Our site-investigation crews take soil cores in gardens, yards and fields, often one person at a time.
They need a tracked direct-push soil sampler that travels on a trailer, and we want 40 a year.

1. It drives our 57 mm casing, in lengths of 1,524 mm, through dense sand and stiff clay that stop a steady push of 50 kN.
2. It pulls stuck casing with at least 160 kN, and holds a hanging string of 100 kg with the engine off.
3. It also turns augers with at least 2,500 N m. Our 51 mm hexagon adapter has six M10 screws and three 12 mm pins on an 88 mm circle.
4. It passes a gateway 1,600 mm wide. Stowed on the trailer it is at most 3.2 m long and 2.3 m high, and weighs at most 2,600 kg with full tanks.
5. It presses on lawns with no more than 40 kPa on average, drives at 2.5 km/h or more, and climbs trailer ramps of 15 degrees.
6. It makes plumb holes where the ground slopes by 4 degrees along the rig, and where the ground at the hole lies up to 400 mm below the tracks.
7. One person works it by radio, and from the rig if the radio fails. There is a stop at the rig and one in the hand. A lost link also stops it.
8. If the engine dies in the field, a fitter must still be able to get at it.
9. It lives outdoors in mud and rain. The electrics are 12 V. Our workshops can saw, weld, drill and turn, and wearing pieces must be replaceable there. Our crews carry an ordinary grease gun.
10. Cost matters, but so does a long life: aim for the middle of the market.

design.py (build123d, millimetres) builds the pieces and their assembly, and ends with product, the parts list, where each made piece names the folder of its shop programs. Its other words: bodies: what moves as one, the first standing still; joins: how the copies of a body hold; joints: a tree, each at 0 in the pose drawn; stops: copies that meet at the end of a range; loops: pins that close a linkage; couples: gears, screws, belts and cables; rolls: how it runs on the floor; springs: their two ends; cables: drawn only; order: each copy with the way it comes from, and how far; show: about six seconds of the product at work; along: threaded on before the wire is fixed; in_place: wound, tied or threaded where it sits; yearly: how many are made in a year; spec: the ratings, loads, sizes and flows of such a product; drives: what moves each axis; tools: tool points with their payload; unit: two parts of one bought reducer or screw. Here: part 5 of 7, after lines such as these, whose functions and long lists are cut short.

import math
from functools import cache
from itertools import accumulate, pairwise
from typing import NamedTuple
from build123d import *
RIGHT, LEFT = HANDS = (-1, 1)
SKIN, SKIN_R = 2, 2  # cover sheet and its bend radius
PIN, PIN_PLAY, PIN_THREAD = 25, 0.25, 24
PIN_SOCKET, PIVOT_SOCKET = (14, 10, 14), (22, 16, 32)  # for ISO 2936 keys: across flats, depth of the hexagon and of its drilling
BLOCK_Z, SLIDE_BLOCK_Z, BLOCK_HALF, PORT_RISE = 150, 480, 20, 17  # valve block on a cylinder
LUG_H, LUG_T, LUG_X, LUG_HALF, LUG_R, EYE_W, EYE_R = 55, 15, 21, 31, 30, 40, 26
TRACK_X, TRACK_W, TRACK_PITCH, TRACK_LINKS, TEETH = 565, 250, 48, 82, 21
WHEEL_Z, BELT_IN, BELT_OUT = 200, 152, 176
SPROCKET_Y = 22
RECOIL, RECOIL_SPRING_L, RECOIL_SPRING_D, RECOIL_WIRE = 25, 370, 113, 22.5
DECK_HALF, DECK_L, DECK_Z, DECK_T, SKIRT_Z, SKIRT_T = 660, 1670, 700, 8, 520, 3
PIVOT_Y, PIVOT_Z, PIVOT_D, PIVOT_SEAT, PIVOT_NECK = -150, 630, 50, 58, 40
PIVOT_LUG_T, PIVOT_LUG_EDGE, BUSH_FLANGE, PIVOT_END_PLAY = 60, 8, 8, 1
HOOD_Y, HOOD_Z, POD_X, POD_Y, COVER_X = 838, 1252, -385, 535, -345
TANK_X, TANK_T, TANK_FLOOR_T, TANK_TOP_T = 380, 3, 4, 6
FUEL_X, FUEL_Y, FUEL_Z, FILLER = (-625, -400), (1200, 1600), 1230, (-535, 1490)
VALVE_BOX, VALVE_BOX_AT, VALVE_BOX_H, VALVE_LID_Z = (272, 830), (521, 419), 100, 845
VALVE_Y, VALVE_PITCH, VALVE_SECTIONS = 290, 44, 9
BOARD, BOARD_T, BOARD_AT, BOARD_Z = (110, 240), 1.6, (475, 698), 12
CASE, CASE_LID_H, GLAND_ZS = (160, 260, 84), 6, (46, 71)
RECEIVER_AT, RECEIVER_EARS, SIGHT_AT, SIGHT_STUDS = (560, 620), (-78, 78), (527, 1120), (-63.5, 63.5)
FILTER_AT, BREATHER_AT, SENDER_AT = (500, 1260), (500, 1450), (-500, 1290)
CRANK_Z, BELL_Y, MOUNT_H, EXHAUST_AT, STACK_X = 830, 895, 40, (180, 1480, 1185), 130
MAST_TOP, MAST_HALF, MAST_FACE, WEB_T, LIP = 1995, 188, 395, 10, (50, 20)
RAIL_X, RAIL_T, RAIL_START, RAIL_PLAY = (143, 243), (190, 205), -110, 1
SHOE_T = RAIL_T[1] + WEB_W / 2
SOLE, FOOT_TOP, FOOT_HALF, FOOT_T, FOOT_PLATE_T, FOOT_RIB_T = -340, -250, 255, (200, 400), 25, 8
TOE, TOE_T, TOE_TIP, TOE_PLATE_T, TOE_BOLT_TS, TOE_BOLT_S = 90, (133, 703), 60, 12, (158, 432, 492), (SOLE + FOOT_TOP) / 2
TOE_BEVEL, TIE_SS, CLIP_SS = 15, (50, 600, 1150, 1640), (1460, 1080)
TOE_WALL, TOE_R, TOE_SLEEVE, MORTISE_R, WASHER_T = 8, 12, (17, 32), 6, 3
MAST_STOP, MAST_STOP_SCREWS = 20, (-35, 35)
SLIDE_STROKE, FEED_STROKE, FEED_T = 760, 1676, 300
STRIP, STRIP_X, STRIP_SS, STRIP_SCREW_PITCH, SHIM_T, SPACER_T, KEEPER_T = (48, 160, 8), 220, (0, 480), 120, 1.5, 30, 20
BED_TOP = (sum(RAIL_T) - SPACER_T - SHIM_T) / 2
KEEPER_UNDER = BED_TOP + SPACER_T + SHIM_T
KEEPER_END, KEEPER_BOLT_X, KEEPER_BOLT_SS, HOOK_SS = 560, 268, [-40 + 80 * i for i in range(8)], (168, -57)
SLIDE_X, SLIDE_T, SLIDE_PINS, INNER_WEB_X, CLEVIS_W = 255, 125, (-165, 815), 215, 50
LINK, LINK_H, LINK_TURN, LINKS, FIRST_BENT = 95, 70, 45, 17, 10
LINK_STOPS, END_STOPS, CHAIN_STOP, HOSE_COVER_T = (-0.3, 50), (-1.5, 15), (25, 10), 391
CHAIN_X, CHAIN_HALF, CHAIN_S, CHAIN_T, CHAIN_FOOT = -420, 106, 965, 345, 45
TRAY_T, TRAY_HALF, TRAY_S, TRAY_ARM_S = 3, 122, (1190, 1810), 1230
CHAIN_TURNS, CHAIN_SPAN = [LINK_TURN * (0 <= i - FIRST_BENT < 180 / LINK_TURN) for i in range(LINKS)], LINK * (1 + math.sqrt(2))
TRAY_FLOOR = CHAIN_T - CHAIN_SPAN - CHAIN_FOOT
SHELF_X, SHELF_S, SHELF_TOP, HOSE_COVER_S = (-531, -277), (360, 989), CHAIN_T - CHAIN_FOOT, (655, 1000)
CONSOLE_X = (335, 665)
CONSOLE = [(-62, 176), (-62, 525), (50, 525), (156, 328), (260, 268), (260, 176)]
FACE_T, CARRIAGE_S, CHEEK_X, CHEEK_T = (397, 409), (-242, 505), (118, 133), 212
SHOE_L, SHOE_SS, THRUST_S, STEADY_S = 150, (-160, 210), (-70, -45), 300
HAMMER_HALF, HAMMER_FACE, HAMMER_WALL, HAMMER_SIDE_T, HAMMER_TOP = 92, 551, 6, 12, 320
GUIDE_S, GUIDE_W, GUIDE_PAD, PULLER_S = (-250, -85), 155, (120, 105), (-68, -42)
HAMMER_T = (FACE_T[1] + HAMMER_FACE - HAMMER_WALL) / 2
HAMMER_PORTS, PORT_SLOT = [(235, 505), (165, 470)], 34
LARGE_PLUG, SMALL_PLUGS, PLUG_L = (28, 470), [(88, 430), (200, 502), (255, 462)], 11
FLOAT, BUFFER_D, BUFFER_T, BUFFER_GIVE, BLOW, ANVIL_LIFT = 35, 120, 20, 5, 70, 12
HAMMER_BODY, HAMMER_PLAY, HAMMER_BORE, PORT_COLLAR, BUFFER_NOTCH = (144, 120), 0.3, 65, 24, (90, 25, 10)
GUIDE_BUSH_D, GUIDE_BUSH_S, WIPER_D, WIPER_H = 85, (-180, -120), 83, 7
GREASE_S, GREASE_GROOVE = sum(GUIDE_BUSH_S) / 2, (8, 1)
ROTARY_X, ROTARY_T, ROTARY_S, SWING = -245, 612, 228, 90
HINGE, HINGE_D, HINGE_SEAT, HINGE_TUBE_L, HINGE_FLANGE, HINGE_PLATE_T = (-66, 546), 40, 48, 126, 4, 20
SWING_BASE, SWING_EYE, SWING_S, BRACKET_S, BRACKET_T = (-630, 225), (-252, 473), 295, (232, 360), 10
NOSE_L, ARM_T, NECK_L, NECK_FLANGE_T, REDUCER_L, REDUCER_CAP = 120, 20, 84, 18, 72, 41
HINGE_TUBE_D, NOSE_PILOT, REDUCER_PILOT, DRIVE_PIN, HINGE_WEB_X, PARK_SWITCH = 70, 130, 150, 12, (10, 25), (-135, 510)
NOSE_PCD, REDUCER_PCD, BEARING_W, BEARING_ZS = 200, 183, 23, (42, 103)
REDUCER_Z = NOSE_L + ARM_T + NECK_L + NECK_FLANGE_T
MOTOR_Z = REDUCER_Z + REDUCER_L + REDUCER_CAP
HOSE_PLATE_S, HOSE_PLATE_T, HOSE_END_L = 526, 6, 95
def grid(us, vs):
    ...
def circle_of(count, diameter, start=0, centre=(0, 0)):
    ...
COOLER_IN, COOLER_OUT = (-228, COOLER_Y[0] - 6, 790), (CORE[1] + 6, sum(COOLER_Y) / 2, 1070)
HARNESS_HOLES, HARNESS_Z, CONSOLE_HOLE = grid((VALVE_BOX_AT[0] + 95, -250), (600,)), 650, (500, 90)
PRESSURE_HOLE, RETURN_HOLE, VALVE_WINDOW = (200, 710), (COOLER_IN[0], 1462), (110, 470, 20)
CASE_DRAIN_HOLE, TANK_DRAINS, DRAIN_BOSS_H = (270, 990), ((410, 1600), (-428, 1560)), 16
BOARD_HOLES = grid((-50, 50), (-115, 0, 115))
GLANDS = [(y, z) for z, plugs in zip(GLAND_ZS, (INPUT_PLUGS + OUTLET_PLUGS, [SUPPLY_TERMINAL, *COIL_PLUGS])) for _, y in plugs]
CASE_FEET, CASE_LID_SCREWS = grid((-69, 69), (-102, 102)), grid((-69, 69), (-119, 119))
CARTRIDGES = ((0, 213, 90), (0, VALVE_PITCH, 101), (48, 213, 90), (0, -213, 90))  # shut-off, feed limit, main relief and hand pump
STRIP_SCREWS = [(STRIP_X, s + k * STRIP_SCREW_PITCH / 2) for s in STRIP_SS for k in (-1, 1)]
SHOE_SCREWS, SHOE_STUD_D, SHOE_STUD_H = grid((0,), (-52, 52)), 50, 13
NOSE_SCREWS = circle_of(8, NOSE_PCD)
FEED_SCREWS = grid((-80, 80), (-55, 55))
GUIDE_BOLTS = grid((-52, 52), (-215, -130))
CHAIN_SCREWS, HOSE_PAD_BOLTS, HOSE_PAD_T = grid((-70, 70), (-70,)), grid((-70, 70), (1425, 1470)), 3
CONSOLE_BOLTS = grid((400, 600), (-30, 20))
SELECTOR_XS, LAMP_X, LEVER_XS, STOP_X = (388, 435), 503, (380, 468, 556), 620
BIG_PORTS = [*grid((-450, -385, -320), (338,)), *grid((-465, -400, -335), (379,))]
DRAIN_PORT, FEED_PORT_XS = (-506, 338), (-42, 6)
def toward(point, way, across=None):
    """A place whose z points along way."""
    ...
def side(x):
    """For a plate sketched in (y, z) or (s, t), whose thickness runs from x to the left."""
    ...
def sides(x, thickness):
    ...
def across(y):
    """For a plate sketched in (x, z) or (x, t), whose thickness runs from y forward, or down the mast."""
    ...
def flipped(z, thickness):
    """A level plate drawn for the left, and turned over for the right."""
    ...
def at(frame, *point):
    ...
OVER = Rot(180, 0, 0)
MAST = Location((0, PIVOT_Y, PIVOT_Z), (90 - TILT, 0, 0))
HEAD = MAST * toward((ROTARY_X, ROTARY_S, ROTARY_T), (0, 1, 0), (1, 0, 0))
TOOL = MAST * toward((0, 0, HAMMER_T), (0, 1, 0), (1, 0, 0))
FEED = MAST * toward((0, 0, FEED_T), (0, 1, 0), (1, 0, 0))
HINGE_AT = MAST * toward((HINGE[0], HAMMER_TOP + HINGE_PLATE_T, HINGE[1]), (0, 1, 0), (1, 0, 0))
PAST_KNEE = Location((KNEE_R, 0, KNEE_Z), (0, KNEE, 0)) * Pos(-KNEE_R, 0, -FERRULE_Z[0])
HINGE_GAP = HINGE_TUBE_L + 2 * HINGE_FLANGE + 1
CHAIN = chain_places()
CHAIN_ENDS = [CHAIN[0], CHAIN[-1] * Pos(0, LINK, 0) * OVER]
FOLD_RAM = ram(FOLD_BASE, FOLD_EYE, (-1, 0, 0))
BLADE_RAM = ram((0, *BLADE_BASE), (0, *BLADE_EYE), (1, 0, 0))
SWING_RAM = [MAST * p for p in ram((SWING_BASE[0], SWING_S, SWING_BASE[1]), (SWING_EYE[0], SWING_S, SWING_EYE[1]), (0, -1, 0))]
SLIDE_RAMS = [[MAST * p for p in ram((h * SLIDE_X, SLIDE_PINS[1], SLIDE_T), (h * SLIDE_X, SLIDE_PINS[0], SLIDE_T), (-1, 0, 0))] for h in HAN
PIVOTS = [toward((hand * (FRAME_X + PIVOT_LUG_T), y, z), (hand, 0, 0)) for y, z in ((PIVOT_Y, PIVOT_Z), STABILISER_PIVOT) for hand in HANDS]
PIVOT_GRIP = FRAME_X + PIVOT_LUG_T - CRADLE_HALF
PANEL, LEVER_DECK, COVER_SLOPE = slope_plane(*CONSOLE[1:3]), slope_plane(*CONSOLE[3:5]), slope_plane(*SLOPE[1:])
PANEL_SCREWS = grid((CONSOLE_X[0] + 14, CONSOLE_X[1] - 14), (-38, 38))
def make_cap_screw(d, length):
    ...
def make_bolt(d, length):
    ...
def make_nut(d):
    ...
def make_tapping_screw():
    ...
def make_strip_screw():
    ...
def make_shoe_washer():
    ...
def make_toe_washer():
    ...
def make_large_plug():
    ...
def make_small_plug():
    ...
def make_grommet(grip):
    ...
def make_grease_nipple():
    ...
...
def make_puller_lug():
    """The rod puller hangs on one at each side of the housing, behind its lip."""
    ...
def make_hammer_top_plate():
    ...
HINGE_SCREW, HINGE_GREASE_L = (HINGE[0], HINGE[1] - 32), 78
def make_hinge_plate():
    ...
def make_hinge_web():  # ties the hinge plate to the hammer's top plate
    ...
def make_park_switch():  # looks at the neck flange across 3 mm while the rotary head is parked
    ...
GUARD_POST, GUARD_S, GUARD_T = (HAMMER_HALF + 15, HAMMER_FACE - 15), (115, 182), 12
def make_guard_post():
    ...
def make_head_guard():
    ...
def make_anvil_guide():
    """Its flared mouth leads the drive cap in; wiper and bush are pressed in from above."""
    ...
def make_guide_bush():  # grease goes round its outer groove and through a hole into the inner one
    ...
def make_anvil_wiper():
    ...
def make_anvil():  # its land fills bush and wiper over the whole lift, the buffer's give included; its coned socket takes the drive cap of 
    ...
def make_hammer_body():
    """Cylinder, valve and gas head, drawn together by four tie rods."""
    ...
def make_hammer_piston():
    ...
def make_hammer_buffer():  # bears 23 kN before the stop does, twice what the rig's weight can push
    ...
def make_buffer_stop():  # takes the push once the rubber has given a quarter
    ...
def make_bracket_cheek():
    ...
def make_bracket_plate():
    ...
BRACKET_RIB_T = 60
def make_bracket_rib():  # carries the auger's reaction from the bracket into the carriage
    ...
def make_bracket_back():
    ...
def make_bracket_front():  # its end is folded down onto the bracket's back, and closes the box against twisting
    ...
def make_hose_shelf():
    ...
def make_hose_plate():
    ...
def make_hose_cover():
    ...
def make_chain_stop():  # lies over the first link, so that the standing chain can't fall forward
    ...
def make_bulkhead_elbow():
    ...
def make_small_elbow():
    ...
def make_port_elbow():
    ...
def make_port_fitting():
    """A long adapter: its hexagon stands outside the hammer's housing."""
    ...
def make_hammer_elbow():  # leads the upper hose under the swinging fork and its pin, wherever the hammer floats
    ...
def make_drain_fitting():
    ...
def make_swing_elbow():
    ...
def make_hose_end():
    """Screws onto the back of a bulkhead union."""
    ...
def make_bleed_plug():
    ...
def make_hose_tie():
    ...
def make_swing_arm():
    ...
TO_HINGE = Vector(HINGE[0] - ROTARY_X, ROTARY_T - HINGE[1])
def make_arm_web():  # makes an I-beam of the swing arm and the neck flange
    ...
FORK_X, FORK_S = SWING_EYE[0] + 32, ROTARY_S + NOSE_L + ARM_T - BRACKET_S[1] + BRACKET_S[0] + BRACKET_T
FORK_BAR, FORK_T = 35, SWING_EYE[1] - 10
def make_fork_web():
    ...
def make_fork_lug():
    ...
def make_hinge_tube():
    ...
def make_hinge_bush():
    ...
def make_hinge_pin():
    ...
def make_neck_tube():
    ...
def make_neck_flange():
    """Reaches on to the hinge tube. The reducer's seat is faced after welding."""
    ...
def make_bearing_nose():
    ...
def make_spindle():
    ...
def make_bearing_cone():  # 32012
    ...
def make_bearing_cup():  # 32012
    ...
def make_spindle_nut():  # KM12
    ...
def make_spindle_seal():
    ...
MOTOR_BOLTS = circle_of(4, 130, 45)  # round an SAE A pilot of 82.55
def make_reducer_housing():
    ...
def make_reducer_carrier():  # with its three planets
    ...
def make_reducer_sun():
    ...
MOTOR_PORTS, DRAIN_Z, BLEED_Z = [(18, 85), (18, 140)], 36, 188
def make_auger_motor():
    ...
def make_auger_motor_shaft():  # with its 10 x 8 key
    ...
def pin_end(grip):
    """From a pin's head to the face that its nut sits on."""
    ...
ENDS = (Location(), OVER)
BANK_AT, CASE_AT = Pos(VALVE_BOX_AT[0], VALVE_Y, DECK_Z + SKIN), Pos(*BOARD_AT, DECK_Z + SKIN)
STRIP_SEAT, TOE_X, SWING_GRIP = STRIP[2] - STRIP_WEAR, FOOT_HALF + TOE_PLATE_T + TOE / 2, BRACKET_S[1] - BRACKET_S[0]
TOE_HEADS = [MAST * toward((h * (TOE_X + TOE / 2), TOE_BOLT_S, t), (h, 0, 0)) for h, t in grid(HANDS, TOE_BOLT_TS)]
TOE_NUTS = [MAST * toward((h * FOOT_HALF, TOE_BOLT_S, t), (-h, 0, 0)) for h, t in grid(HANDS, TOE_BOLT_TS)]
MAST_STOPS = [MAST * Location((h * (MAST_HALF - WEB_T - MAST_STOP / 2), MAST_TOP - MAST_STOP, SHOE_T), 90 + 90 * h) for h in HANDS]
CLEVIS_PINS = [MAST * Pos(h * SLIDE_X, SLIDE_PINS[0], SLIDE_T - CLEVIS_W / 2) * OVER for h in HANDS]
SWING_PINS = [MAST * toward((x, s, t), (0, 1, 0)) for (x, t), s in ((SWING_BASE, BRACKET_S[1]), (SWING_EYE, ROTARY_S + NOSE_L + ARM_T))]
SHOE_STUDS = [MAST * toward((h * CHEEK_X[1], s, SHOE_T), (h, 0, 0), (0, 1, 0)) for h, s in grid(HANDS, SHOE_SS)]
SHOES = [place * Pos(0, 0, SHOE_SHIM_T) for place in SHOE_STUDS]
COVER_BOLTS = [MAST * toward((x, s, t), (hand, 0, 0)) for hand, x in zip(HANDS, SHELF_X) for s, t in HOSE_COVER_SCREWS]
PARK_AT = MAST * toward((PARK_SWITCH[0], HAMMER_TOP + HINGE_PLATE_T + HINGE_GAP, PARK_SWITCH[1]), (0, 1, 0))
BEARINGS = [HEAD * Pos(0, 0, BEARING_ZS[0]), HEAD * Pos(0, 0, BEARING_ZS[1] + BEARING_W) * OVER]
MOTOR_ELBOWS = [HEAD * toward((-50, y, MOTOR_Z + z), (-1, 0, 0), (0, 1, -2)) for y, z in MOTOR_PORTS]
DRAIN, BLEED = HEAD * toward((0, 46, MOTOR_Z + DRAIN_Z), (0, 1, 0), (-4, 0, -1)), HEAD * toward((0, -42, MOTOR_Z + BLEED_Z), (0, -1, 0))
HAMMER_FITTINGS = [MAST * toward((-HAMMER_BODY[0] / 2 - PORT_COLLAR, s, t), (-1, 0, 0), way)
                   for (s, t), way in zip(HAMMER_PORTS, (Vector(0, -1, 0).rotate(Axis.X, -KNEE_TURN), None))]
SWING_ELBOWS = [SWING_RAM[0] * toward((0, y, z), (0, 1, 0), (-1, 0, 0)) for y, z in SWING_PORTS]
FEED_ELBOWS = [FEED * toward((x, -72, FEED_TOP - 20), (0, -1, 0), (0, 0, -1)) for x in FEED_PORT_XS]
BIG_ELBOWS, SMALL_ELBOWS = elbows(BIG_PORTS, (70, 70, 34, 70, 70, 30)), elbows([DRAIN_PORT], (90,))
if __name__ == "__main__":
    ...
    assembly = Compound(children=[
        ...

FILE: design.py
        *[MAST * toward((h * MAST_HALF, 0, SHOE_T), (-h, 0, 0), (0, 1, 0)) * make_mast_web() for h in HANDS],  # Mast web
        *[MAST * place * make_mast_rail() for place in flipped(RAIL_T[0], RAIL_T[1] - RAIL_T[0])],  # Mast rail
        *[MAST * Pos(h * (MAST_HALF - LIP[0] / 2), 0, MAST_FACE - LIP[1] / 2) * across(MAST_TOP) * make_mast_lip() for h in HANDS],  # Mast lip
        *[MAST * Pos(0, s, RAIL_T[0] + 2) * make_mast_tie() for s in TIE_SS],  # Mast tie
        *[place * make_clevis_pin() for place in CLEVIS_PINS],  # Clevis pin
        *[place * pin_end(CLEVIS_W) * make_nut(20) for place in CLEVIS_PINS],  # Clevis nut, thread lock
        *[place * pin_end(CLEVIS_W + PIN_THREAD) * make_grease_nipple() for place in CLEVIS_PINS],  # Clevis nipple
        *[MAST * place * make_keeper_shim() for place in flipped(BED_TOP + SPACER_T, SHIM_T)],  # Keeper shim
        *[MAST * place * make_keeper() for place in flipped(KEEPER_UNDER, KEEPER_T)],  # Keeper
        *[MAST * across(s) * place * make_keeper_hook() for s in HOOK_SS for place in flipped(0, 15)],  # Keeper hook
        *[MAST * Location((h * STRIP_X, s, KEEPER_UNDER), 90 - 90 * h) * OVER * make_wear_strip() for h, s in grid(HANDS, STRIP_SS)],  # Keeper strip
        *[MAST * Pos(h * x, s, KEEPER_UNDER - STRIP_SEAT) * OVER * make_strip_screw() for h in HANDS for x, s in STRIP_SCREWS],  # Keeper strip screw, thread lock
        *[MAST * Pos(h * x, s, KEEPER_UNDER + KEEPER_T) * make_cap_screw(16, 45) for h in HANDS for x, s in KEEPER_BOLTS],  # Keeper screw
        MAST * Pos(0, 0, FACE_T[0]) * make_carriage_plate(),  # Carriage plate-1
        MAST * across(THRUST_S[1]) * make_thrust_plate(),  # Thrust plate-1
        MAST * across(STEADY_S) * make_steady_plate(),  # Steady plate-1
        *[MAST * place * make_carriage_cheek() for place in sides(CHEEK_X[0], CHEEK_X[1] - CHEEK_X[0])],  # Carriage cheek
        *[place * make_shoe_stud() for place in SHOE_STUDS],  # Shoe stud
        MAST * across(HAMMER_TOP + HINGE_PLATE_T) * make_hammer_top_plate(),  # Hammer top plate-1
        TOOL * Pos(0, 0, HAMMER_TOP - BUFFER_T) * make_buffer_stop(),  # Buffer stop-1
        MAST * side(-HAMMER_HALF) * make_housing_side_right(),  # Housing side right-1
        MAST * side(CELL_HALF[0]) * make_housing_side_left(),  # Housing side left-1
        MAST * Pos(0, 0, CELL_T[1]) * make_hammer_housing(),  # Hammer housing-1
        MAST * make_hammer_cap(),  # Hammer cap-1
        *[MAST * place * make_puller_lug() for place in sides(HAMMER_HALF, 20)],  # Puller lug
        MAST * across(GUARD_S[1]) * Pos(*GUARD_POST) * make_guard_post(),  # Guard post-1
        MAST * across(GUARD_S[1] + GUARD_T) * make_head_guard(),  # Head guard-1
        MAST * Pos(0, HAMMER_TOP + HINGE_PLATE_T) * side(HINGE_WEB_X[0]) * make_hinge_web(),  # Hinge web-1
        MAST * across(HAMMER_TOP + 2 * HINGE_PLATE_T + HINGE_GAP) * make_hinge_plate(),  # Hinge plate-1
        MAST * across(BRACKET_S[1]) * make_bracket_plate(),  # Bracket plate-1
        MAST * across(BRACKET_S[1] + BRACKET_RIB_T) * make_bracket_rib(),  # Bracket rib-1
        MAST * make_bracket_back(),  # Bracket back-1

        MAST * make_bracket_front(),  # Bracket front-1
        MAST * across(BRACKET_S[0] + BRACKET_T) * make_bracket_cheek(),  # Bracket cheek-1
        MAST * make_hose_shelf(),  # Hose shelf-1
        MAST * across(HOSE_PLATE_S + HOSE_PLATE_T) * make_hose_plate(),  # Hose plate-1
        *[place * make_shoe_shim() for place in SHOE_STUDS],  # Shoe shim
        *[place * make_slide_shoe() for place in SHOES],  # Slide shoe
        *[place * Pos(u, v, SHOE_SEAT) * make_shoe_washer() for place in SHOES for u, v in SHOE_SCREWS],  # Shoe washer
        *[place * Pos(u, v, SHOE_SEAT + 2.5) * make_cap_screw(12, 40) for place in SHOES for u, v in SHOE_SCREWS],  # Shoe screw, thread lock
        FEED * make_feed_barrel(),  # Feed barrel-1
        FEED * make_feed_rod(),  # Feed rod-1
        *[FEED * Pos(x, y, THRUST_S[0] - FEED_FLANGE_T) * OVER * make_cap_screw(16, 50) for x, y in FEED_SCREWS],  # Feed flange screw, thread lock
        TOOL * Pos(0, 0, HAMMER_TOP - BUFFER_T) * make_hammer_buffer(),  # Hammer buffer-1
        MAST * side(-HAMMER_HALF) * Pos(*LARGE_PLUG) * OVER * make_large_plug(),  # Large plug-1
        *[MAST * side(-HAMMER_HALF) * Pos(*p) * OVER * make_small_plug() for p in SMALL_PLUGS],  # Small plug
        *[MAST * place * make_side_liner() for place in sides(CELL_HALF[0] - LINER_T, LINER_T)],  # Side liner
        *[MAST * Location((0, 0, t), 90) * make_face_liner() for t in (CELL_T[0], CELL_T[1] - LINER_T)],  # Face liner
        TOOL * make_hammer_body(),  # Hammer body-1
        TOOL * make_hammer_piston(),  # Hammer piston-1
        TOOL * make_anvil_guide(),  # Anvil guide-1
        TOOL * Pos(0, 0, GUIDE_BUSH_S[0] - WIPER_H) * make_anvil_wiper(),  # Anvil wiper-1
        TOOL * make_guide_bush(),  # Guide bush-1
        TOOL * toward((GUIDE_W / 2, 0, GREASE_S), (1, 0, 0)) * make_grease_nipple(),  # Guide nipple-1
        TOOL * make_anvil(),  # Anvil-1
        *[MAST * Pos(x, s, HAMMER_FACE) * make_bolt(12, 25) for x, s in GUIDE_BOLTS],  # Guide bolt, thread lock
        MAST * Pos(0, CARRIAGE_S[0] - 11, FACE_T[1] - 8) * make_carriage_wiper(),  # Carriage wiper-1
        FEED * Pos(0, 0, FOOT_TOP - FOOT_PLATE_T) * OVER * make_nut(48),  # Feed rod nut-1
        *[place * make_mast_stop() for place in MAST_STOPS],  # Mast stop
        *[place * side(MAST_STOP / 2) * Pos(0, v) * make_cap_screw(8, 30) for place in MAST_STOPS for v in MAST_STOP_SCREWS],  # Mast stop screw, thread lock
        MAST * Pos(-TOE_X, TOE_BOLT_S, TOE_T[0]) * make_right_toe(),  # Right toe-1
        MAST * Pos(TOE_X, TOE_BOLT_S, TOE_T[0]) * make_left_toe(),  # Left toe-1
        *[MAST * toward((h * (TOE_X - TOE / 2), SOLE + TOE / 2, TOE_T[1] + TOE_TIP / 2), (h, 0, 0), (0, h, 0)) * make_toe_tip() for h in HANDS],  # Toe tip
        *[MAST * toward((h * (TOE_X - TOE / 2), TOE_BOLT_S, t), (h, 0, 0)) * make_toe_sleeve() for h, t in grid(HANDS, TOE_BOLT_TS)],  # Toe sleeve
        *[place * make_toe_washer() for place in TOE_HEADS + TOE_NUTS],  # Toe washer
        *[place * Pos(0, 0, WASHER_T) * make_bolt(16, 130) for place in TOE_HEADS],  # Toe bolt
        *[place * Pos(0, 0, WASHER_T) * make_nut(16) for place in TOE_NUTS],  # Toe nut
        MAST * across(ROTARY_S + NOSE_L + ARM_T) * make_swing_arm(),  # Swing arm-1
        HINGE_AT * Pos(0, 0, HINGE_FLANGE + 0.5) * make_hinge_tube(),  # Hinge tube-1
        MAST * toward((FORK_X + FORK_BAR / 2, FORK_S, FORK_T + FORK_BAR / 2), (0, 1, 0)) * make_fork_web(),  # Fork web-1
        MAST * across(FORK_S) * make_fork_lug(),  # Fork lug-1
        HEAD * Pos(0, 0, NOSE_L + ARM_T) * make_neck_tube(),  # Neck tube-1
        HEAD * toward((0, 0, NOSE_L + ARM_T), (0, 0, 1), TO_HINGE) * make_arm_web(),  # Arm web-1
        HEAD * Pos(0, 0, REDUCER_Z - NECK_FLANGE_T) * make_neck_flange(),  # Neck flange-1
        *[HINGE_AT * Pos(0, 0, HINGE_GAP / 2) * end * Pos(0, 0, HINGE_TUBE_L / 2) * make_hinge_bush() for end in ENDS],  # Hinge bush
        HEAD * make_bearing_nose(),  # Bearing nose-1
        *[place * make_bearing_cup() for place in BEARINGS],  # Bearing cup
        *[place * make_bearing_cone() for place in BEARINGS],  # Bearing cone
        HEAD * Pos(0, 0, BEARING_ZS[0] - 10) * make_spindle_seal(),  # Spindle seal-1
        HEAD * make_spindle(),  # Spindle-1
        HEAD * Pos(0, 0, BEARING_ZS[1] + BEARING_W) * make_spindle_nut(),  # Spindle nut-1
        *[HEAD * Pos(x, y, NOSE_L + ARM_T) * make_cap_screw(10, 35) for x, y in NOSE_SCREWS],  # Nose screw
        HEAD * Pos(0, 0, REDUCER_Z) * make_reducer_housing(),  # Reducer housing-1
        HEAD * Pos(0, 0, REDUCER_Z) * make_reducer_carrier(),  # Reducer carrier-1
        HEAD * Pos(0, 0, REDUCER_Z) * make_reducer_sun(),  # Reducer sun-1
        *[HEAD * Pos(x, y, REDUCER_Z + REDUCER_L) * make_cap_screw(8, 90) for x, y in circle_of(16, REDUCER_PCD)],  # Reducer screw
        HEAD * Pos(0, 0, MOTOR_Z) * make_auger_motor(),  # Auger motor-1
        HEAD * Pos(0, 0, MOTOR_Z) * make_auger_motor_shaft(),  # Auger motor shaft-1
        *[HEAD * Pos(x, y, MOTOR_Z + 14) * make_cap_screw(12, 30) for x, y in MOTOR_BOLTS],  # Auger motor screw
        *[place * make_port_elbow() for place in MOTOR_ELBOWS],  # Motor elbow
        DRAIN * make_drain_fitting(),  # Drain fitting-1
        BLEED * make_bleed_plug(),  # Bleed plug-1
        HINGE_AT * Pos(0, 0, HINGE_GAP + HINGE_PLATE_T) * make_hinge_pin(),  # Hinge pin-1
        HINGE_AT * Pos(0, HINGE[1] - HINGE_SCREW[1], HINGE_GAP + HINGE_PLATE_T + 8) * make_cap_screw(8, 20),  # Hinge pin screw, thread lock-1
        HINGE_AT * Pos(0, 0, HINGE_GAP + HINGE_PLATE_T + 8) * make_grease_nipple(),  # Hinge nipple-1
        PARK_AT * make_park_switch(),  # Park switch-1
        PARK_AT * Pos(0, 0, HINGE_PLATE_T) * make_nut(18),  # Park switch nut-1
        SWING_RAM[0] * make_swing_barrel(),  # Swing barrel-1
        SWING_RAM[1] * make_swing_rod(),  # Swing rod-1
        *[place * make_swing_elbow() for place in SWING_ELBOWS],  # Swing elbow
        *[place * make_swing_pin() for place in SWING_PINS],  # Swing pin
        *[place * pin_end(SWING_GRIP) * make_nut(20) for place in SWING_PINS],  # Swing nut, thread lock
        *[place * pin_end(SWING_GRIP + PIN_THREAD) * make_grease_nipple() for place in SWING_PINS],  # Swing nipple
        HAMMER_FITTINGS[0] * make_hammer_elbow(),  # Hammer elbow-1
        HAMMER_FITTINGS[1] * make_port_fitting(),  # Hammer fitting-1
        *[place * make_port_elbow() for place in FEED_ELBOWS],  # Feed elbow
        *[place * make_bulkhead_elbow() for place in BIG_ELBOWS],  # Bulkhead elbow
        *[place * Pos(0, 0, -HOSE_PLATE_T) * OVER * make_nut(22) for place in BIG_ELBOWS],  # Bulkhead nut
        *[place * make_hose_end() for place in BIG_ELBOWS],  # Hose end
        *[place * make_small_elbow() for place in SMALL_ELBOWS],  # Small elbow
        *[place * Pos(0, 0, -HOSE_PLATE_T) * OVER * make_nut(14) for place in SMALL_ELBOWS],  # Small bulkhead nut
        *[place * make_chain_end() for place in CHAIN_ENDS],  # Chain end
        *[place * make_outer_link() for place in CHAIN[::2]],  # Outer link
        *[place * make_inner_link() for place in CHAIN[1::2]],  # Inner link
        *[place * Pos(x, y, -CHAIN_FOOT - TRAY_T) * OVER * make_cap_screw(8, 16) for place in CHAIN_ENDS for x, y in CHAIN_SCREWS],  # Chain screw, thread lock
        *[place * Pos(x, y, 4 - CHAIN_FOOT) * make_nut(8) for place in CHAIN_ENDS for x, y in CHAIN_SCREWS],  # Chain nut
        MAST * make_hose_cover(),  # Hose cover-1
        MAST * side(CHAIN_X - CHAIN_HALF) * Pos(HOSE_COVER_S[1] - CHAIN_STOP[0] / 2, HOSE_COVER_T - CHAIN_STOP[1] / 2) * make_chain_stop(),  # Chain stop-1
        *[place * Pos(0, 0, SKIN) * make_bolt(6, 12) for place in COVER_BOLTS],  # Hose cover bolt, thread lock
        *[place * Pos(0, 0, -3) * OVER * make_nut(6) for place in COVER_BOLTS],  # Hose cover nut
        *[FEED * Pos(0, 0, s) * make_hose_tie() for s in CLIP_SS],  # Hose tie
        MAST * make_console_body(),  # Console body-1
        *[MAST * side(x) * make_console_side() for x in (CONSOLE_X[0], CONSOLE_X[1] - SKIN)],  # Console side
        MAST * make_console_desk(),  # Console desk-1
        *[MAST * Pos(x, s, CONSOLE[0][1] + SKIN) * make_cap_screw(8, 12) for x, s in CONSOLE_BOLTS],  # Console screw, thread lock
        MAST * Pos(*CONSOLE_HOLE, CONSOLE[0][1] - 10) * make_grommet(10 + SKIN),  # Console grommet-1
        *[MAST * LEVER_DECK.location * Pos(x, 0) * make_joystick() for x in LEVER_XS],  # Joystick
        MAST * LEVER_DECK.location * Pos(STOP_X, 0) * make_stop_button(),  # Stop button-1
        *[MAST * LEVER_DECK.location * Pos(x, 0, -SKIN) * OVER * make_nut(22) for x in (*LEVER_XS, STOP_X)],  # Desk nut
        MAST * PANEL.location * make_console_panel(),  # Console panel-1
        *[MAST * PANEL.location * Pos(x, 0, SKIN) * make_selector_switch() for x in SELECTOR_XS],  # Selector switch
        MAST * PANEL.location * Pos(LAMP_X, 0, SKIN) * make_warning_lamp(),  # Warning lamp-1
        *[MAST * PANEL.location * Pos(x, 0) * OVER * make_nut(22) for x in (*SELECTOR_XS, LAMP_X)],  # Panel nut
        *[MAST * PANEL.location * Pos(u, v, SKIN) * make_tapping_screw() for u, v in PANEL_SCREWS],  # Panel screw
        FOLD_RAM[0] * make_fold_barrel(),  # Fold barrel-1
        FOLD_RAM[1] * make_fold_rod(),  # Fold rod-1
        *[place * make_pivot_pin() for place in PIVOTS[:2]],  # Pivot pin
        *[place * Pos(0, 0, -PIVOT_GRIP) * OVER * make_nut(36) for place in PIVOTS[:2]],  # Pivot nut
        *[place * side(LUG_X + LUG_T) * make_cylinder_pin() for place in FOLD_RAM],  # Fold cylinder pin
        *[place * side(LUG_X + LUG_T) * pin_end(2 * (LUG_X + LUG_T)) * make_nut(20) for place in FOLD_RAM],  # Fold cylinder nut, thread lock
        *[place * side(LUG_X + LUG_T) * pin_end(2 * (LUG_X + LUG_T) + PIN_THREAD) * make_grease_nipple() for place in FOLD_RAM + BLADE_RAM],  # Cylinder nipple
        *[place * Pos(0, 0, BUSH_FLANGE + 9 - PIVOT_SOCKET[2]) * make_grease_nipple() for place in PIVOTS],  # Pivot nipple
    ])


# ---------------------------------------------------------------- Product
S235, S355, DC01, C45, CRMO, BRONZE = "mild steel S235", "structural steel S355", "steel DC01", "steel C45", "alloy steel 42CrMo4", "phosphor bronze"
WHITE, BLUE, BLACK, GREY, ZINC = "#f1efeb paint", "#173f9f paint", "#1b1c1f paint", "dark grey paint", "zinc steel"
TRAVEL_DRIVE = "self-shifting two-speed hydraulic travel motor with planetary gearbox 45:1 and spring-applied brake, 220 bar, 35 L/min"
IDLER, ROLLER = "track idler 304 with sealed bearings and axle", "track roller 94 with sealed bearings and axle"
ADJUSTER = "grease cylinder 45/40 x 75 for track tension, with check valve, nipple and tie rod"
ENGINE = "diesel engine 33 kW at 2600 rpm, with 12 V starter, 60 A alternator, controller, stop solenoid and senders"
FOLD_CYLINDER = "hydraulic cylinder 63/35 with load-holding valves, 160 bar"
STABILISER_CYLINDER = "hydraulic cylinder 63/35 with lock valve, 160 bar"
SLIDE_CYLINDER = "hydraulic cylinder 50/32 x 760 with lock valve, 160 bar"
FEED_CYLINDER = "hydraulic cylinder 101.6/50.8 x 1676 with front flange and holding valve, 250 bar"
SWING_CYLINDER = "hydraulic cylinder 40/22 with lock valve, 250 bar"
HAMMER = "hydraulic hammer 32 Hz, 210 bar, 36 L/min, with nitrogen head"
AUGER_MOTOR = "hydraulic orbital motor 250 cm3, 250 bar, SAE A pilot, 32 shaft, with cross-port relief valves"
REDUCER, BEARING = "planetary reducer 4:1, 3400 N m", "taper roller bearing 32012, 60 x 95 x 23"
DRAG_CHAIN = "steel drag chain TL95, 17 links, with end brackets"
STOP_HINGE, LATCH = "weld-on stop hinge 30 x 440", "toolbox latch 66 x 75 with over-centre spring"
COARSE = {3: 0.5, 6: 1, 8: 1.25, 10: 1.5, 12: 1.75, 20: 2.5}


def made(folder, material, finish, **more):
    return {"folder": folder, "material": material, "finish": finish, **more}


def bought(name, finish, grams, **more):
    return {"bought": name, "finish": finish, "grams": grams, **more}


def thread(d, start, end, pitch=None, male=False):
    return {"male": male, "d": d, "pitch": pitch or COARSE[d], "from": start, "to": end}


def stud(d, z0, z1, pitch=None, y=0):
    return thread(d, [0, y, z0], [0, y, z1], pitch, True)


def bores(d, spots, z0, z1, pitch=None):
    return [thread(d, [x, y, z0], [x, y, z1], pitch) for x, y in spots]


def axle_threads(half):
    return [thread(12, [0, 0, end * half], [0, 0, end * (half - 28)]) for end in (-1, 1)]


NIPPLE = bought("grease nipple DIN 71412 A M8", "brass", 6, threads=[stud(8, -6, 0)])
STEM_THREAD = [stud(22, -14, 0, 1.5)]
ENGINE_THREADS = [*[thread(12, [x, BELL_Y, z], [x, BELL_Y + 25, z]) for x, z in PUMP_BOLTS], *bores(8, AIR_BOLTS, AIR_SHELF_Z, AIR_SHELF_Z - 18),
                  *bores(8, MUFFLER_BOLTS, EXHAUST_AT[2], EXHAUST_AT[2] - 12)]
CASE_THREADS = [*bores(3, BOARD_HOLES, BOARD_Z, BOARD_Z - 7), *bores(6, CASE_LID_SCREWS, CASE[2], CASE[2] - 14),
                *[thread(16, [CASE[0] / 2, y, z], [CASE[0] / 2 - 4, y, z], 1.5) for y, z in GLANDS]]
FEED_THREADS = [thread(22, [x, -72, FEED_TOP - 20], [x, -56, FEED_TOP - 20], 1.5) for x in FEED_PORT_XS]
HAMMER_THREADS = [thread(22, [-HAMMER_BODY[0] / 2, HAMMER_T - t, s], [18 - HAMMER_BODY[0] / 2, HAMMER_T - t, s], 1.5) for s, t in HAMMER_PORTS]
MOTOR_THREADS = [*[thread(22, [-50, y, z], [-34, y, z], 1.5) for y, z in MOTOR_PORTS], thread(14, [0, -42, BLEED_Z], [0, -30, BLEED_Z], 1.5),
                 thread(14, [0, 46, DRAIN_Z], [0, 34, DRAIN_Z], 1.5)]

X, Y, Z = Vector(1, 0, 0), Vector(0, 1, 0), Vector(0, 0, 1)
S, T = MAST.y_axis.direction, MAST.z_axis.direction
SIDES = {"right": RIGHT, "left": LEFT}


def copies(piece, first=1, last=None):
    return [f"{piece}-{n}" for n in range(first, (last or first) + 1)]


def joined(how, copy, *others):
    return [[copy, other, how] for other in others]


def put(names, way, travel):
    return {"put": names, "from": way, "travel": travel}


def lead(names, *moves):
    return {"put": names, "path": list(moves)}


def hinge(name, on, moves, point, axis, limits=None, **more):
    return {"name": name, "type": "hinge", "on": on, "moves": moves, "at": point, "axis": axis, **({"range": limits} if limits else {}), **more}


def slide(name, on, moves, point, axis, limits, **more):
    return {"name": name, "type": "slide", "on": on, "moves": moves, "at": point, "axis": axis, "range": limits, **more}


def cylinder_joints(name, on, places, lengths):
    base = places[0]  # the stroke, not the pin, limits how far a barrel swings
    return [hinge(f"{name} barrel pin", on, f"{name} barrel", base.position, base.x_axis.direction, [-60, 60]),
            slide(f"{name} stroke", f"{name} barrel", f"{name} rod", base.position, base.z_axis.direction, [lengths[0] - lengths[1], lengths[2] - lengths[1]])]


def chain_move(travel):
    """Both runs stay straight. Of the five pins in the bend the middle three turn alike, by as much as makes four links span from run to run."""
    first = int(FIRST_BENT - travel / (2 * LINK))
    span = Vector(2 * (FIRST_BENT - first) - travel / LINK - 1, CHAIN_SPAN / LINK)
    turn = math.radians(LINK_TURN)
    for _ in range(20):
        turn += (math.sin(2 * turn) / math.sin(turn / 2) - span.length) / 3
    entry = math.atan2(span.Y, span.X) - 1.5 * turn
    turns = [0] * first + [entry, turn, turn, turn, math.pi - entry - 3 * turn] + [0] * LINKS
    return {f"chain pin {i + 1}": math.degrees(turns[i]) - drawn for i, drawn in enumerate(CHAIN_TURNS) if i > 1}


def working(*moves):
    pose, steps = {joint: 0 for _, goals in moves for joint in goals}, []
    for seconds, goals in moves:
        start, pose = pose, pose | goals
        a, b = (p["slide"] + p["feed"] for p in (start, pose))
        shares = sorted((LINK * k / 2 - a) / (b - a) for k in range(-LINKS, 3 * LINKS) if min(a, b) < LINK * k / 2 < max(a, b))
        for done, share in pairwise([0, *shares, 1]):
            move = {joint: start[joint] + share * (pose[joint] - start[joint]) for joint in pose}
            steps.append({"move": move | chain_move(a + share * (b - a)), "seconds": seconds * (share - done), "steady": a != b})
    return steps


FOOT_DOWN, COIL_Z = -SOLE - PIVOT_Z + 1, WHEEL_Z + (RECOIL_SPRING_D - RECOIL_WIRE) / 2


# ---------------------------------------------------------------- Hoses and wires
# The loops at the heads lie in the open
HOSE, MID_HOSE, SMALL_HOSE, MAIN_HOSE, BEND = 20, 16, 10, 25, 4  # bend radius in diameters
RED_HOSE, BLACK_HOSE, RED_WIRE, BLACK_WIRE, WORLD = "#8e2a2e plastic", "black rubber", "#c0281e plastic", "black plastic", Location()
SECTIONS = {name: VALVE_Y + VALVE_PITCH * (i - VALVE_SECTIONS // 2)
            for i, name in enumerate(("right track", "left track", "slide", "fold", "stabiliser", "feed", "hammer", "auger", "swing", "inlet"))}
VALVE_X, VALVE_Z, LOOM_Z, LOOM_X, LOOM_T, SAG_Y, SAG_Z = VALVE_BOX_AT[0], DECK_Z + SKIN, 597, -130, 25, -190, 435
LAYERS = (-11, 13)  # the two hoses of a pair lie one over the other


def spot(body, frame, point=(0, 0, 0), way=(0, 0, 1)):
    return [body, at(frame, *point), (at(frame, *way) - frame.position).normalized()]


def run(body, d, corners, frame=WORLD):
    """Points along straights from corner to corner. A fourth number is that corner's radius."""
    places = [at(frame, *corner[:3]) for corner in corners]
    ways = [(b - a).normalized() for a, b in pairwise(places)]
    points = [[body, places[0], ways[0]]]
    for corner, place, (before, after) in zip(corners[1:], places[1:], pairwise(ways)):
        radius, half = corner[3] if len(corner) > 3 else BEND * d, math.radians(before.get_angle(after)) / 2
        start, inward, parts = place - before * radius * math.tan(half), (after - before * after.dot(before)).normalized(), math.ceil(half / 0.42)
        points += [[body, start, before]] * ((start - points[-1][1]).dot(before) > 1)
        points += [[body, start + (before * math.sin(a) + inward * (1 - math.cos(a))) * radius, before * math.cos(a) + inward * math.sin(a)]
                   for a in (2 * half * (i + 1) / parts for i in range(parts))]
    return points[:-1 if (places[-1] - points[-1][1]).dot(ways[-1]) < 1 else None] + [[body, places[-1], ways[-1]]]


def ending_on(body, points, count=1):
    return points[:-count] + [[body, *point[1:]] for point in points[-count:]]


def cable(d, finish, *parts):
    return {"d": d, "finish": finish, "through": [point for part in parts for point in part]}


def ferrule(place, lead, size=22, bent=True):
    """Where a hose leaves its fitting, and a corner straight ahead of it, in mast coordinates."""
    return [tuple(at(MAST.inverse() * place, *((2.5 * size + k, 0, 2 * size) if bent else (0, 0, 3 * size + k)))) for k in (0, lead)]


def port(barrel_place, bore, along, hand=1):
    return tuple(at(barrel_place, hand * BLOCK_HALF, bore / 2 + PORT_RISE, along))


def from_valve(section, layer):
    x = VALVE_X - 2.2 * layer
    return [(x, SECTIONS[section], VALVE_Z), (x, SECTIONS[section], LOOM_Z + layer)]


def under_pivot(x, layer):
    """The loop that hangs below the fold pivot."""
    return [(x, 50, SAG_Z + layer), (x, SAG_Y + layer, SAG_Z + layer, 130 - layer), (x, SAG_Y + layer, SAG_Z + 130)]


def to_lane(section, lane, layer):
    return [*from_valve(section, layer), (270, SECTIONS[section], LOOM_Z + layer), (LOOM_X + lane, SECTIONS[section] + 215, LOOM_Z + layer)]

def from_tank(stub, z):
    """From a drain stub down through the deck."""
    x, (y, top) = CASE_DRAIN_HOLE[0], CASE_DRAINS[stub]
    return [(TANK_X - 45, y, top), (x, y, top, 55), (x, y, z)]


def mast_hose(d, finish, first, lane, layer, last):
    """Under the pivot, up the cradle's back, through the tray and the drag chain to the carriage."""
    x, chain_x, z, t, tray_t = LOOM_X + lane, CHAIN_X + lane, LOOM_Z + layer, LOOM_T - layer, TRAY_FLOOR + CHAIN_FOOT - layer
    return cable(d, finish,
                 run("chassis", HOSE, [*first, (x, 330, z), *under_pivot(x, layer)]),
                 run("cradle", HOSE, [(x, 150, t), (x, 880, t, 140), (chain_x, 1110, tray_t - 22, 140), (chain_x, 1420, tray_t - 14)], MAST),
                 [spot(f"link {n}", CHAIN[n - 1], (lane, LINK / 2, layer), (0, -1, 0)) for n in range(LINKS, 0, -1)],
                 run("carriage", d, [(chain_x, CHAIN_S - LINK / 2, CHAIN_T + layer), (chain_x, 860, CHAIN_T + layer), *last], MAST))


def to_bulkhead(x, t, fitting_length=HOSE_END_L):
    return [(x, HOSE_PLATE_S + fitting_length + lead, t) for lead in (25, 0)]


def mast_hoses():
    for column, (section, lane) in enumerate((("auger", -50), ("hammer", -10), ("feed", 30))):
        for layer, finish, bulkhead in zip(LAYERS, (BLACK_HOSE, RED_HOSE), BIG_PORTS[column::3]):
            yield mast_hose(HOSE, finish, to_lane(section, lane, layer), lane, layer, to_bulkhead(*bulkhead))
    drain = from_tank(3, LOOM_Z + 18)
    yield mast_hose(SMALL_HOSE, BLACK_HOSE, [*drain, (LOOM_X - 89, *drain[-1][1:])], -89, 18, to_bulkhead(*DRAIN_PORT, 30))
    x, z, plug = RECEIVER_AT[0], RECEIVER_AT[1] - 8, tuple(at(MAST.inverse() * PARK_AT, 0, 0, 60))
    yield mast_hose(5, BLACK_WIRE, [(x, 0, z), (x, 45, z, 20), (420, 45, 632, 20), (420, 480, 632, 20), (LOOM_X + 55, 480, 632, 20)], 55, 13,
                    [(-300, 635, 365, 20), (-300, 635, plug[2], 20), (plug[0], 635, plug[2], 20), plug])  # from the receiver to the park switch
    for layer, elbow, drop in zip(LAYERS, SWING_ELBOWS, (750, 680)):
        x, s, t = ferrule(elbow, 0, 14)[0]
        hose = mast_hose(SMALL_HOSE, BLACK_HOSE, to_lane("swing", -73, layer), -73, layer, [(x, drop, t), (x, s, t)])
        yield hose | {"through": ending_on("swing barrel", hose["through"])}


def head_hoses():
    """The loops from the bulkhead to the auger motor, the hammer and the feed cylinder."""
    for bulkhead, fitting_place, out, lead, *loop in zip(BIG_ELBOWS[1::3], (HAMMER_FITTINGS[0] * PAST_KNEE, HAMMER_FITTINGS[1]), (145, 75), (80, 20),
                                                         [(-410, 405, 625), (-430, 415, 625)], [(-450, 110, 570), (-475, 90, 500)]):
        yield cable(HOSE, RED_HOSE, ending_on("hammer", run("carriage", HOSE, [*ferrule(bulkhead, out), *loop, *ferrule(fitting_place, lead, bent=False)[::-1]], MAST), 5))
    for d, size, bulkhead, elbow, leads, loop in (
            (HOSE, 22, BIG_ELBOWS[0], MOTOR_ELBOWS[0], (100, 175), [(-375, 285, 725), (-440, 510, 855)]),
            (HOSE, 22, BIG_ELBOWS[3], MOTOR_ELBOWS[1], (40, 215), [(-485, 240, 795, 70), (-445, 430, 805, 70)]),
            (SMALL_HOSE, 14, SMALL_ELBOWS[0], DRAIN, (30, 40), [(-385, 435, 640, 50), (-430, 445, 910, 50)])):
        yield cable(d, BLACK_HOSE, ending_on("rotary head", run("carriage", d, [*ferrule(bulkhead, leads[0], size), *loop, *ferrule(elbow, leads[1], size)[::-1]], MAST), 4))
    for bulkhead, elbow, x, lead, t in zip(BIG_ELBOWS[2::3], FEED_ELBOWS[::-1], (11, -11), (125, 125), (428, 450)):
        yield cable(HOSE, BLACK_HOSE, run("carriage", HOSE, [*ferrule(bulkhead, lead), (2 * x - 110, 720, t), (x, 1000, FEED_T + 72, 300), (x, CLIP_SS[0] + 60, FEED_T + 72, 300),
                                                             *ferrule(elbow, 50)[::-1]], MAST))


def chassis_hoses():
    for k, layer in zip((1, -1), LAYERS):
        z = LOOM_Z + layer
        for name, hand in SIDES.items():
            y, section = SPROCKET_Y + 20 * k, f"{name} track"
            down = {LEFT: [(255 - layer, SECTIONS[section], z), (255 - layer, y, WHEEL_Z)],
                    RIGHT: [(275 - layer, SECTIONS[section], z), (275 - layer, -90 + 12 * k, 235 + layer), (40, -110 + 15 * k, 205 + layer, 300), (-220, y, WHEEL_Z, 200)]}[hand]
            yield cable(MID_HOSE, BLACK_HOSE, run("chassis", MID_HOSE, [*from_valve(section, layer), *down, (hand * (TRACK_X - 185), y, WHEEL_Z)]))
        for name, places, hand, x, low in (("fold", FOLD_RAM, -1, 180 - layer, 490), ("stabiliser", BLADE_RAM, 1, 225 - layer, 470)):
            end, y = port(places[0], 63, BLOCK_Z - 15 * k, hand), SECTIONS[name]
            points = run("chassis", SMALL_HOSE, [*from_valve(name, layer), (x, y, z), (x, y, low), (x, *end[1:], 55), end])
            yield cable(SMALL_HOSE, BLACK_HOSE, points[:-3], ending_on(f"{name} barrel", points[-1:]))
        right, left = [MAST.inverse() * barrel_place for barrel_place, _ in SLIDE_RAMS]
        x, end = 90 - layer, port(left, 50, SLIDE_BLOCK_Z + 16 + 8 * k)
        yield cable(SMALL_HOSE, BLACK_HOSE, run("chassis", SMALL_HOSE, [*from_valve("slide", layer), (x, SECTIONS["slide"], z), *under_pivot(x, 0)]),
                    run("cradle", SMALL_HOSE, [(x, 150, LOOM_T), (x, 210, LOOM_T), (x, *end[1:]), end], MAST))
        yield cable(SMALL_HOSE, BLACK_HOSE, run("cradle", SMALL_HOSE, [port(place, 50, SLIDE_BLOCK_Z - 16 + 8 * k, h) for place, h in zip((right, left), HANDS)], MAST))
    for stub, hand in enumerate(HANDS, 1):  # the travel motors' case drains
        x, down = hand * (TRACK_X - 150), from_tank(stub, 445)
        yield cable(MID_HOSE, BLACK_HOSE, run("chassis", MID_HOSE, [*down, (x, *down[-1][1:]), (x, SPROCKET_Y, down[-1][2]), (x, SPROCKET_Y, WHEEL_Z + 70)]))
    inlet, pump_x, sense_y, hand_x, hand_y = SECTIONS["inlet"], 62, PRESSURE_HOLE[1] - 20, CASE_DRAIN_HOLE[0] + 18, VALVE_Y + CARTRIDGES[3][1]
    for d, corners in (
            (52, [(TANK_X - 45, *SUCTION_AT), (267, *SUCTION_AT, 190), (130, BELL_Y - 85, CRANK_Z - 20, 190), (pump_x, BELL_Y - 85, CRANK_Z - 20)]),  # suction, DN40
            (HOSE, [(0, BELL_Y - 60, CRANK_Z + 70), (0, BELL_Y - 60, 985, 66), (170, BELL_Y - 60, 950), (270, *CASE_DRAINS[0]), (TANK_X - 45, *CASE_DRAINS[0])]),  # pump's case drain
            (MAIN_HOSE, [(pump_x, PRESSURE_HOLE[1], CRANK_Z + 20), (*PRESSURE_HOLE, CRANK_Z + 20), (*PRESSURE_HOLE, 590), (VALVE_X, PRESSURE_HOLE[1], 590),
                         (VALVE_X, inlet, 590), (VALVE_X, inlet, VALVE_Z)]),  # pressure
            (MAIN_HOSE, [(VALVE_X + 32, inlet, VALVE_Z), (VALVE_X + 32, inlet, 552), (VALVE_X + 32, 720, 552), (RETURN_HOLE[0], 775, 515), (*RETURN_HOLE, 515),
                         (*RETURN_HOLE, COOLER_IN[2], 75), COOLER_IN]),  # return to the cooler
            (MAIN_HOSE, [COOLER_OUT, (340, *COOLER_OUT[1:], 80), (340, FILTER_AT[1], COOLER_OUT[2]), (340, FILTER_AT[1], HOOD_Z + 45, 80),
                         (FILTER_AT[0] - 65, FILTER_AT[1], HOOD_Z + 45)]),  # on to the filter
            (SMALL_HOSE, [(35, 720, CRANK_Z + 88), (90, 720, CRANK_Z + 88), (PRESSURE_HOLE[0], sense_y, CRANK_Z + 88), (PRESSURE_HOLE[0], sense_y, 590, 100),
                          (VALVE_X - 26, sense_y, 590, 80), (VALVE_X - 26, inlet, 590, 80), (VALVE_X - 26, inlet, VALVE_Z)]),  # load signal
            (SMALL_HOSE, [(TANK_X - 45, *HAND_SUCTION_AT), (hand_x, *HAND_SUCTION_AT), (hand_x, HAND_SUCTION_AT[0], 540), (575, HAND_SUCTION_AT[0], 540),
                          (575, 200, 540), (VALVE_X, hand_y, 540), (VALVE_X, hand_y, VALVE_Z)]),  # hand pump's suction
            (32, [(-105, 1400, 1130), (-215, 1400, 1135, 100), (-215, 1545, 1135)]), (32, [(130, 1410, 795), (235, 1410, 795, 100), (235, 1545, 735)]),  # coolant
            *[(SMALL_HOSE, [(SENDER_AT[0] + 19, y, FUEL_Z + 28), (-360, y, FUEL_Z + 28), (-360, y, 980), (-185, y, 980)]) for y in (SENDER_AT[1] - 6, SENDER_AT[1] + 6)]):  # fuel
        yield cable(d, BLACK_HOSE, run("chassis", d, corners))


def out_of_case(plug, row, x, radius):
    """Up from a plug of the driver board, and out through its gland as far as x."""
    u, y, z = at(CASE_AT, *plug, GLAND_ZS[row])
    return [(u, y, VALVE_Z + BOARD_Z + BOARD_T), (u, y, z, radius), (x, y, z, radius)]


def from_board(plug, row, place, z=HARNESS_Z, aside=0):
    """On down through the deck, in its own place in the bundle."""
    x, y = HARNESS_HOLES[0][0] + 7.5 * (place - 2.5), HARNESS_HOLES[0][1] + aside
    return [*out_of_case(plug, row, x, 21), (x, y, DECK_Z + 22, 21), (x, y, z)]


def into_hood(n, z=800):
    """Across under the deck and up into the engine bay."""
    x, y = HARNESS_HOLES[1][0], HARNESS_HOLES[1][1] + 8 * n
    return [(450, y, HARNESS_Z), (x, y, HARNESS_Z), (x, y, z)]


def to_console(n, device):
    """From the fold axis through the console's back to a switch."""
    x = CONSOLE_HOLE[0] + 5 * n - 17.5
    return run("cradle", 5, [(x, 20, 20), (x, CONSOLE_HOLE[1], 100), (x, CONSOLE_HOLE[1], 200), tuple(at(device, 0, 0, -62)), tuple(at(device, 0, 0, -32))], MAST)
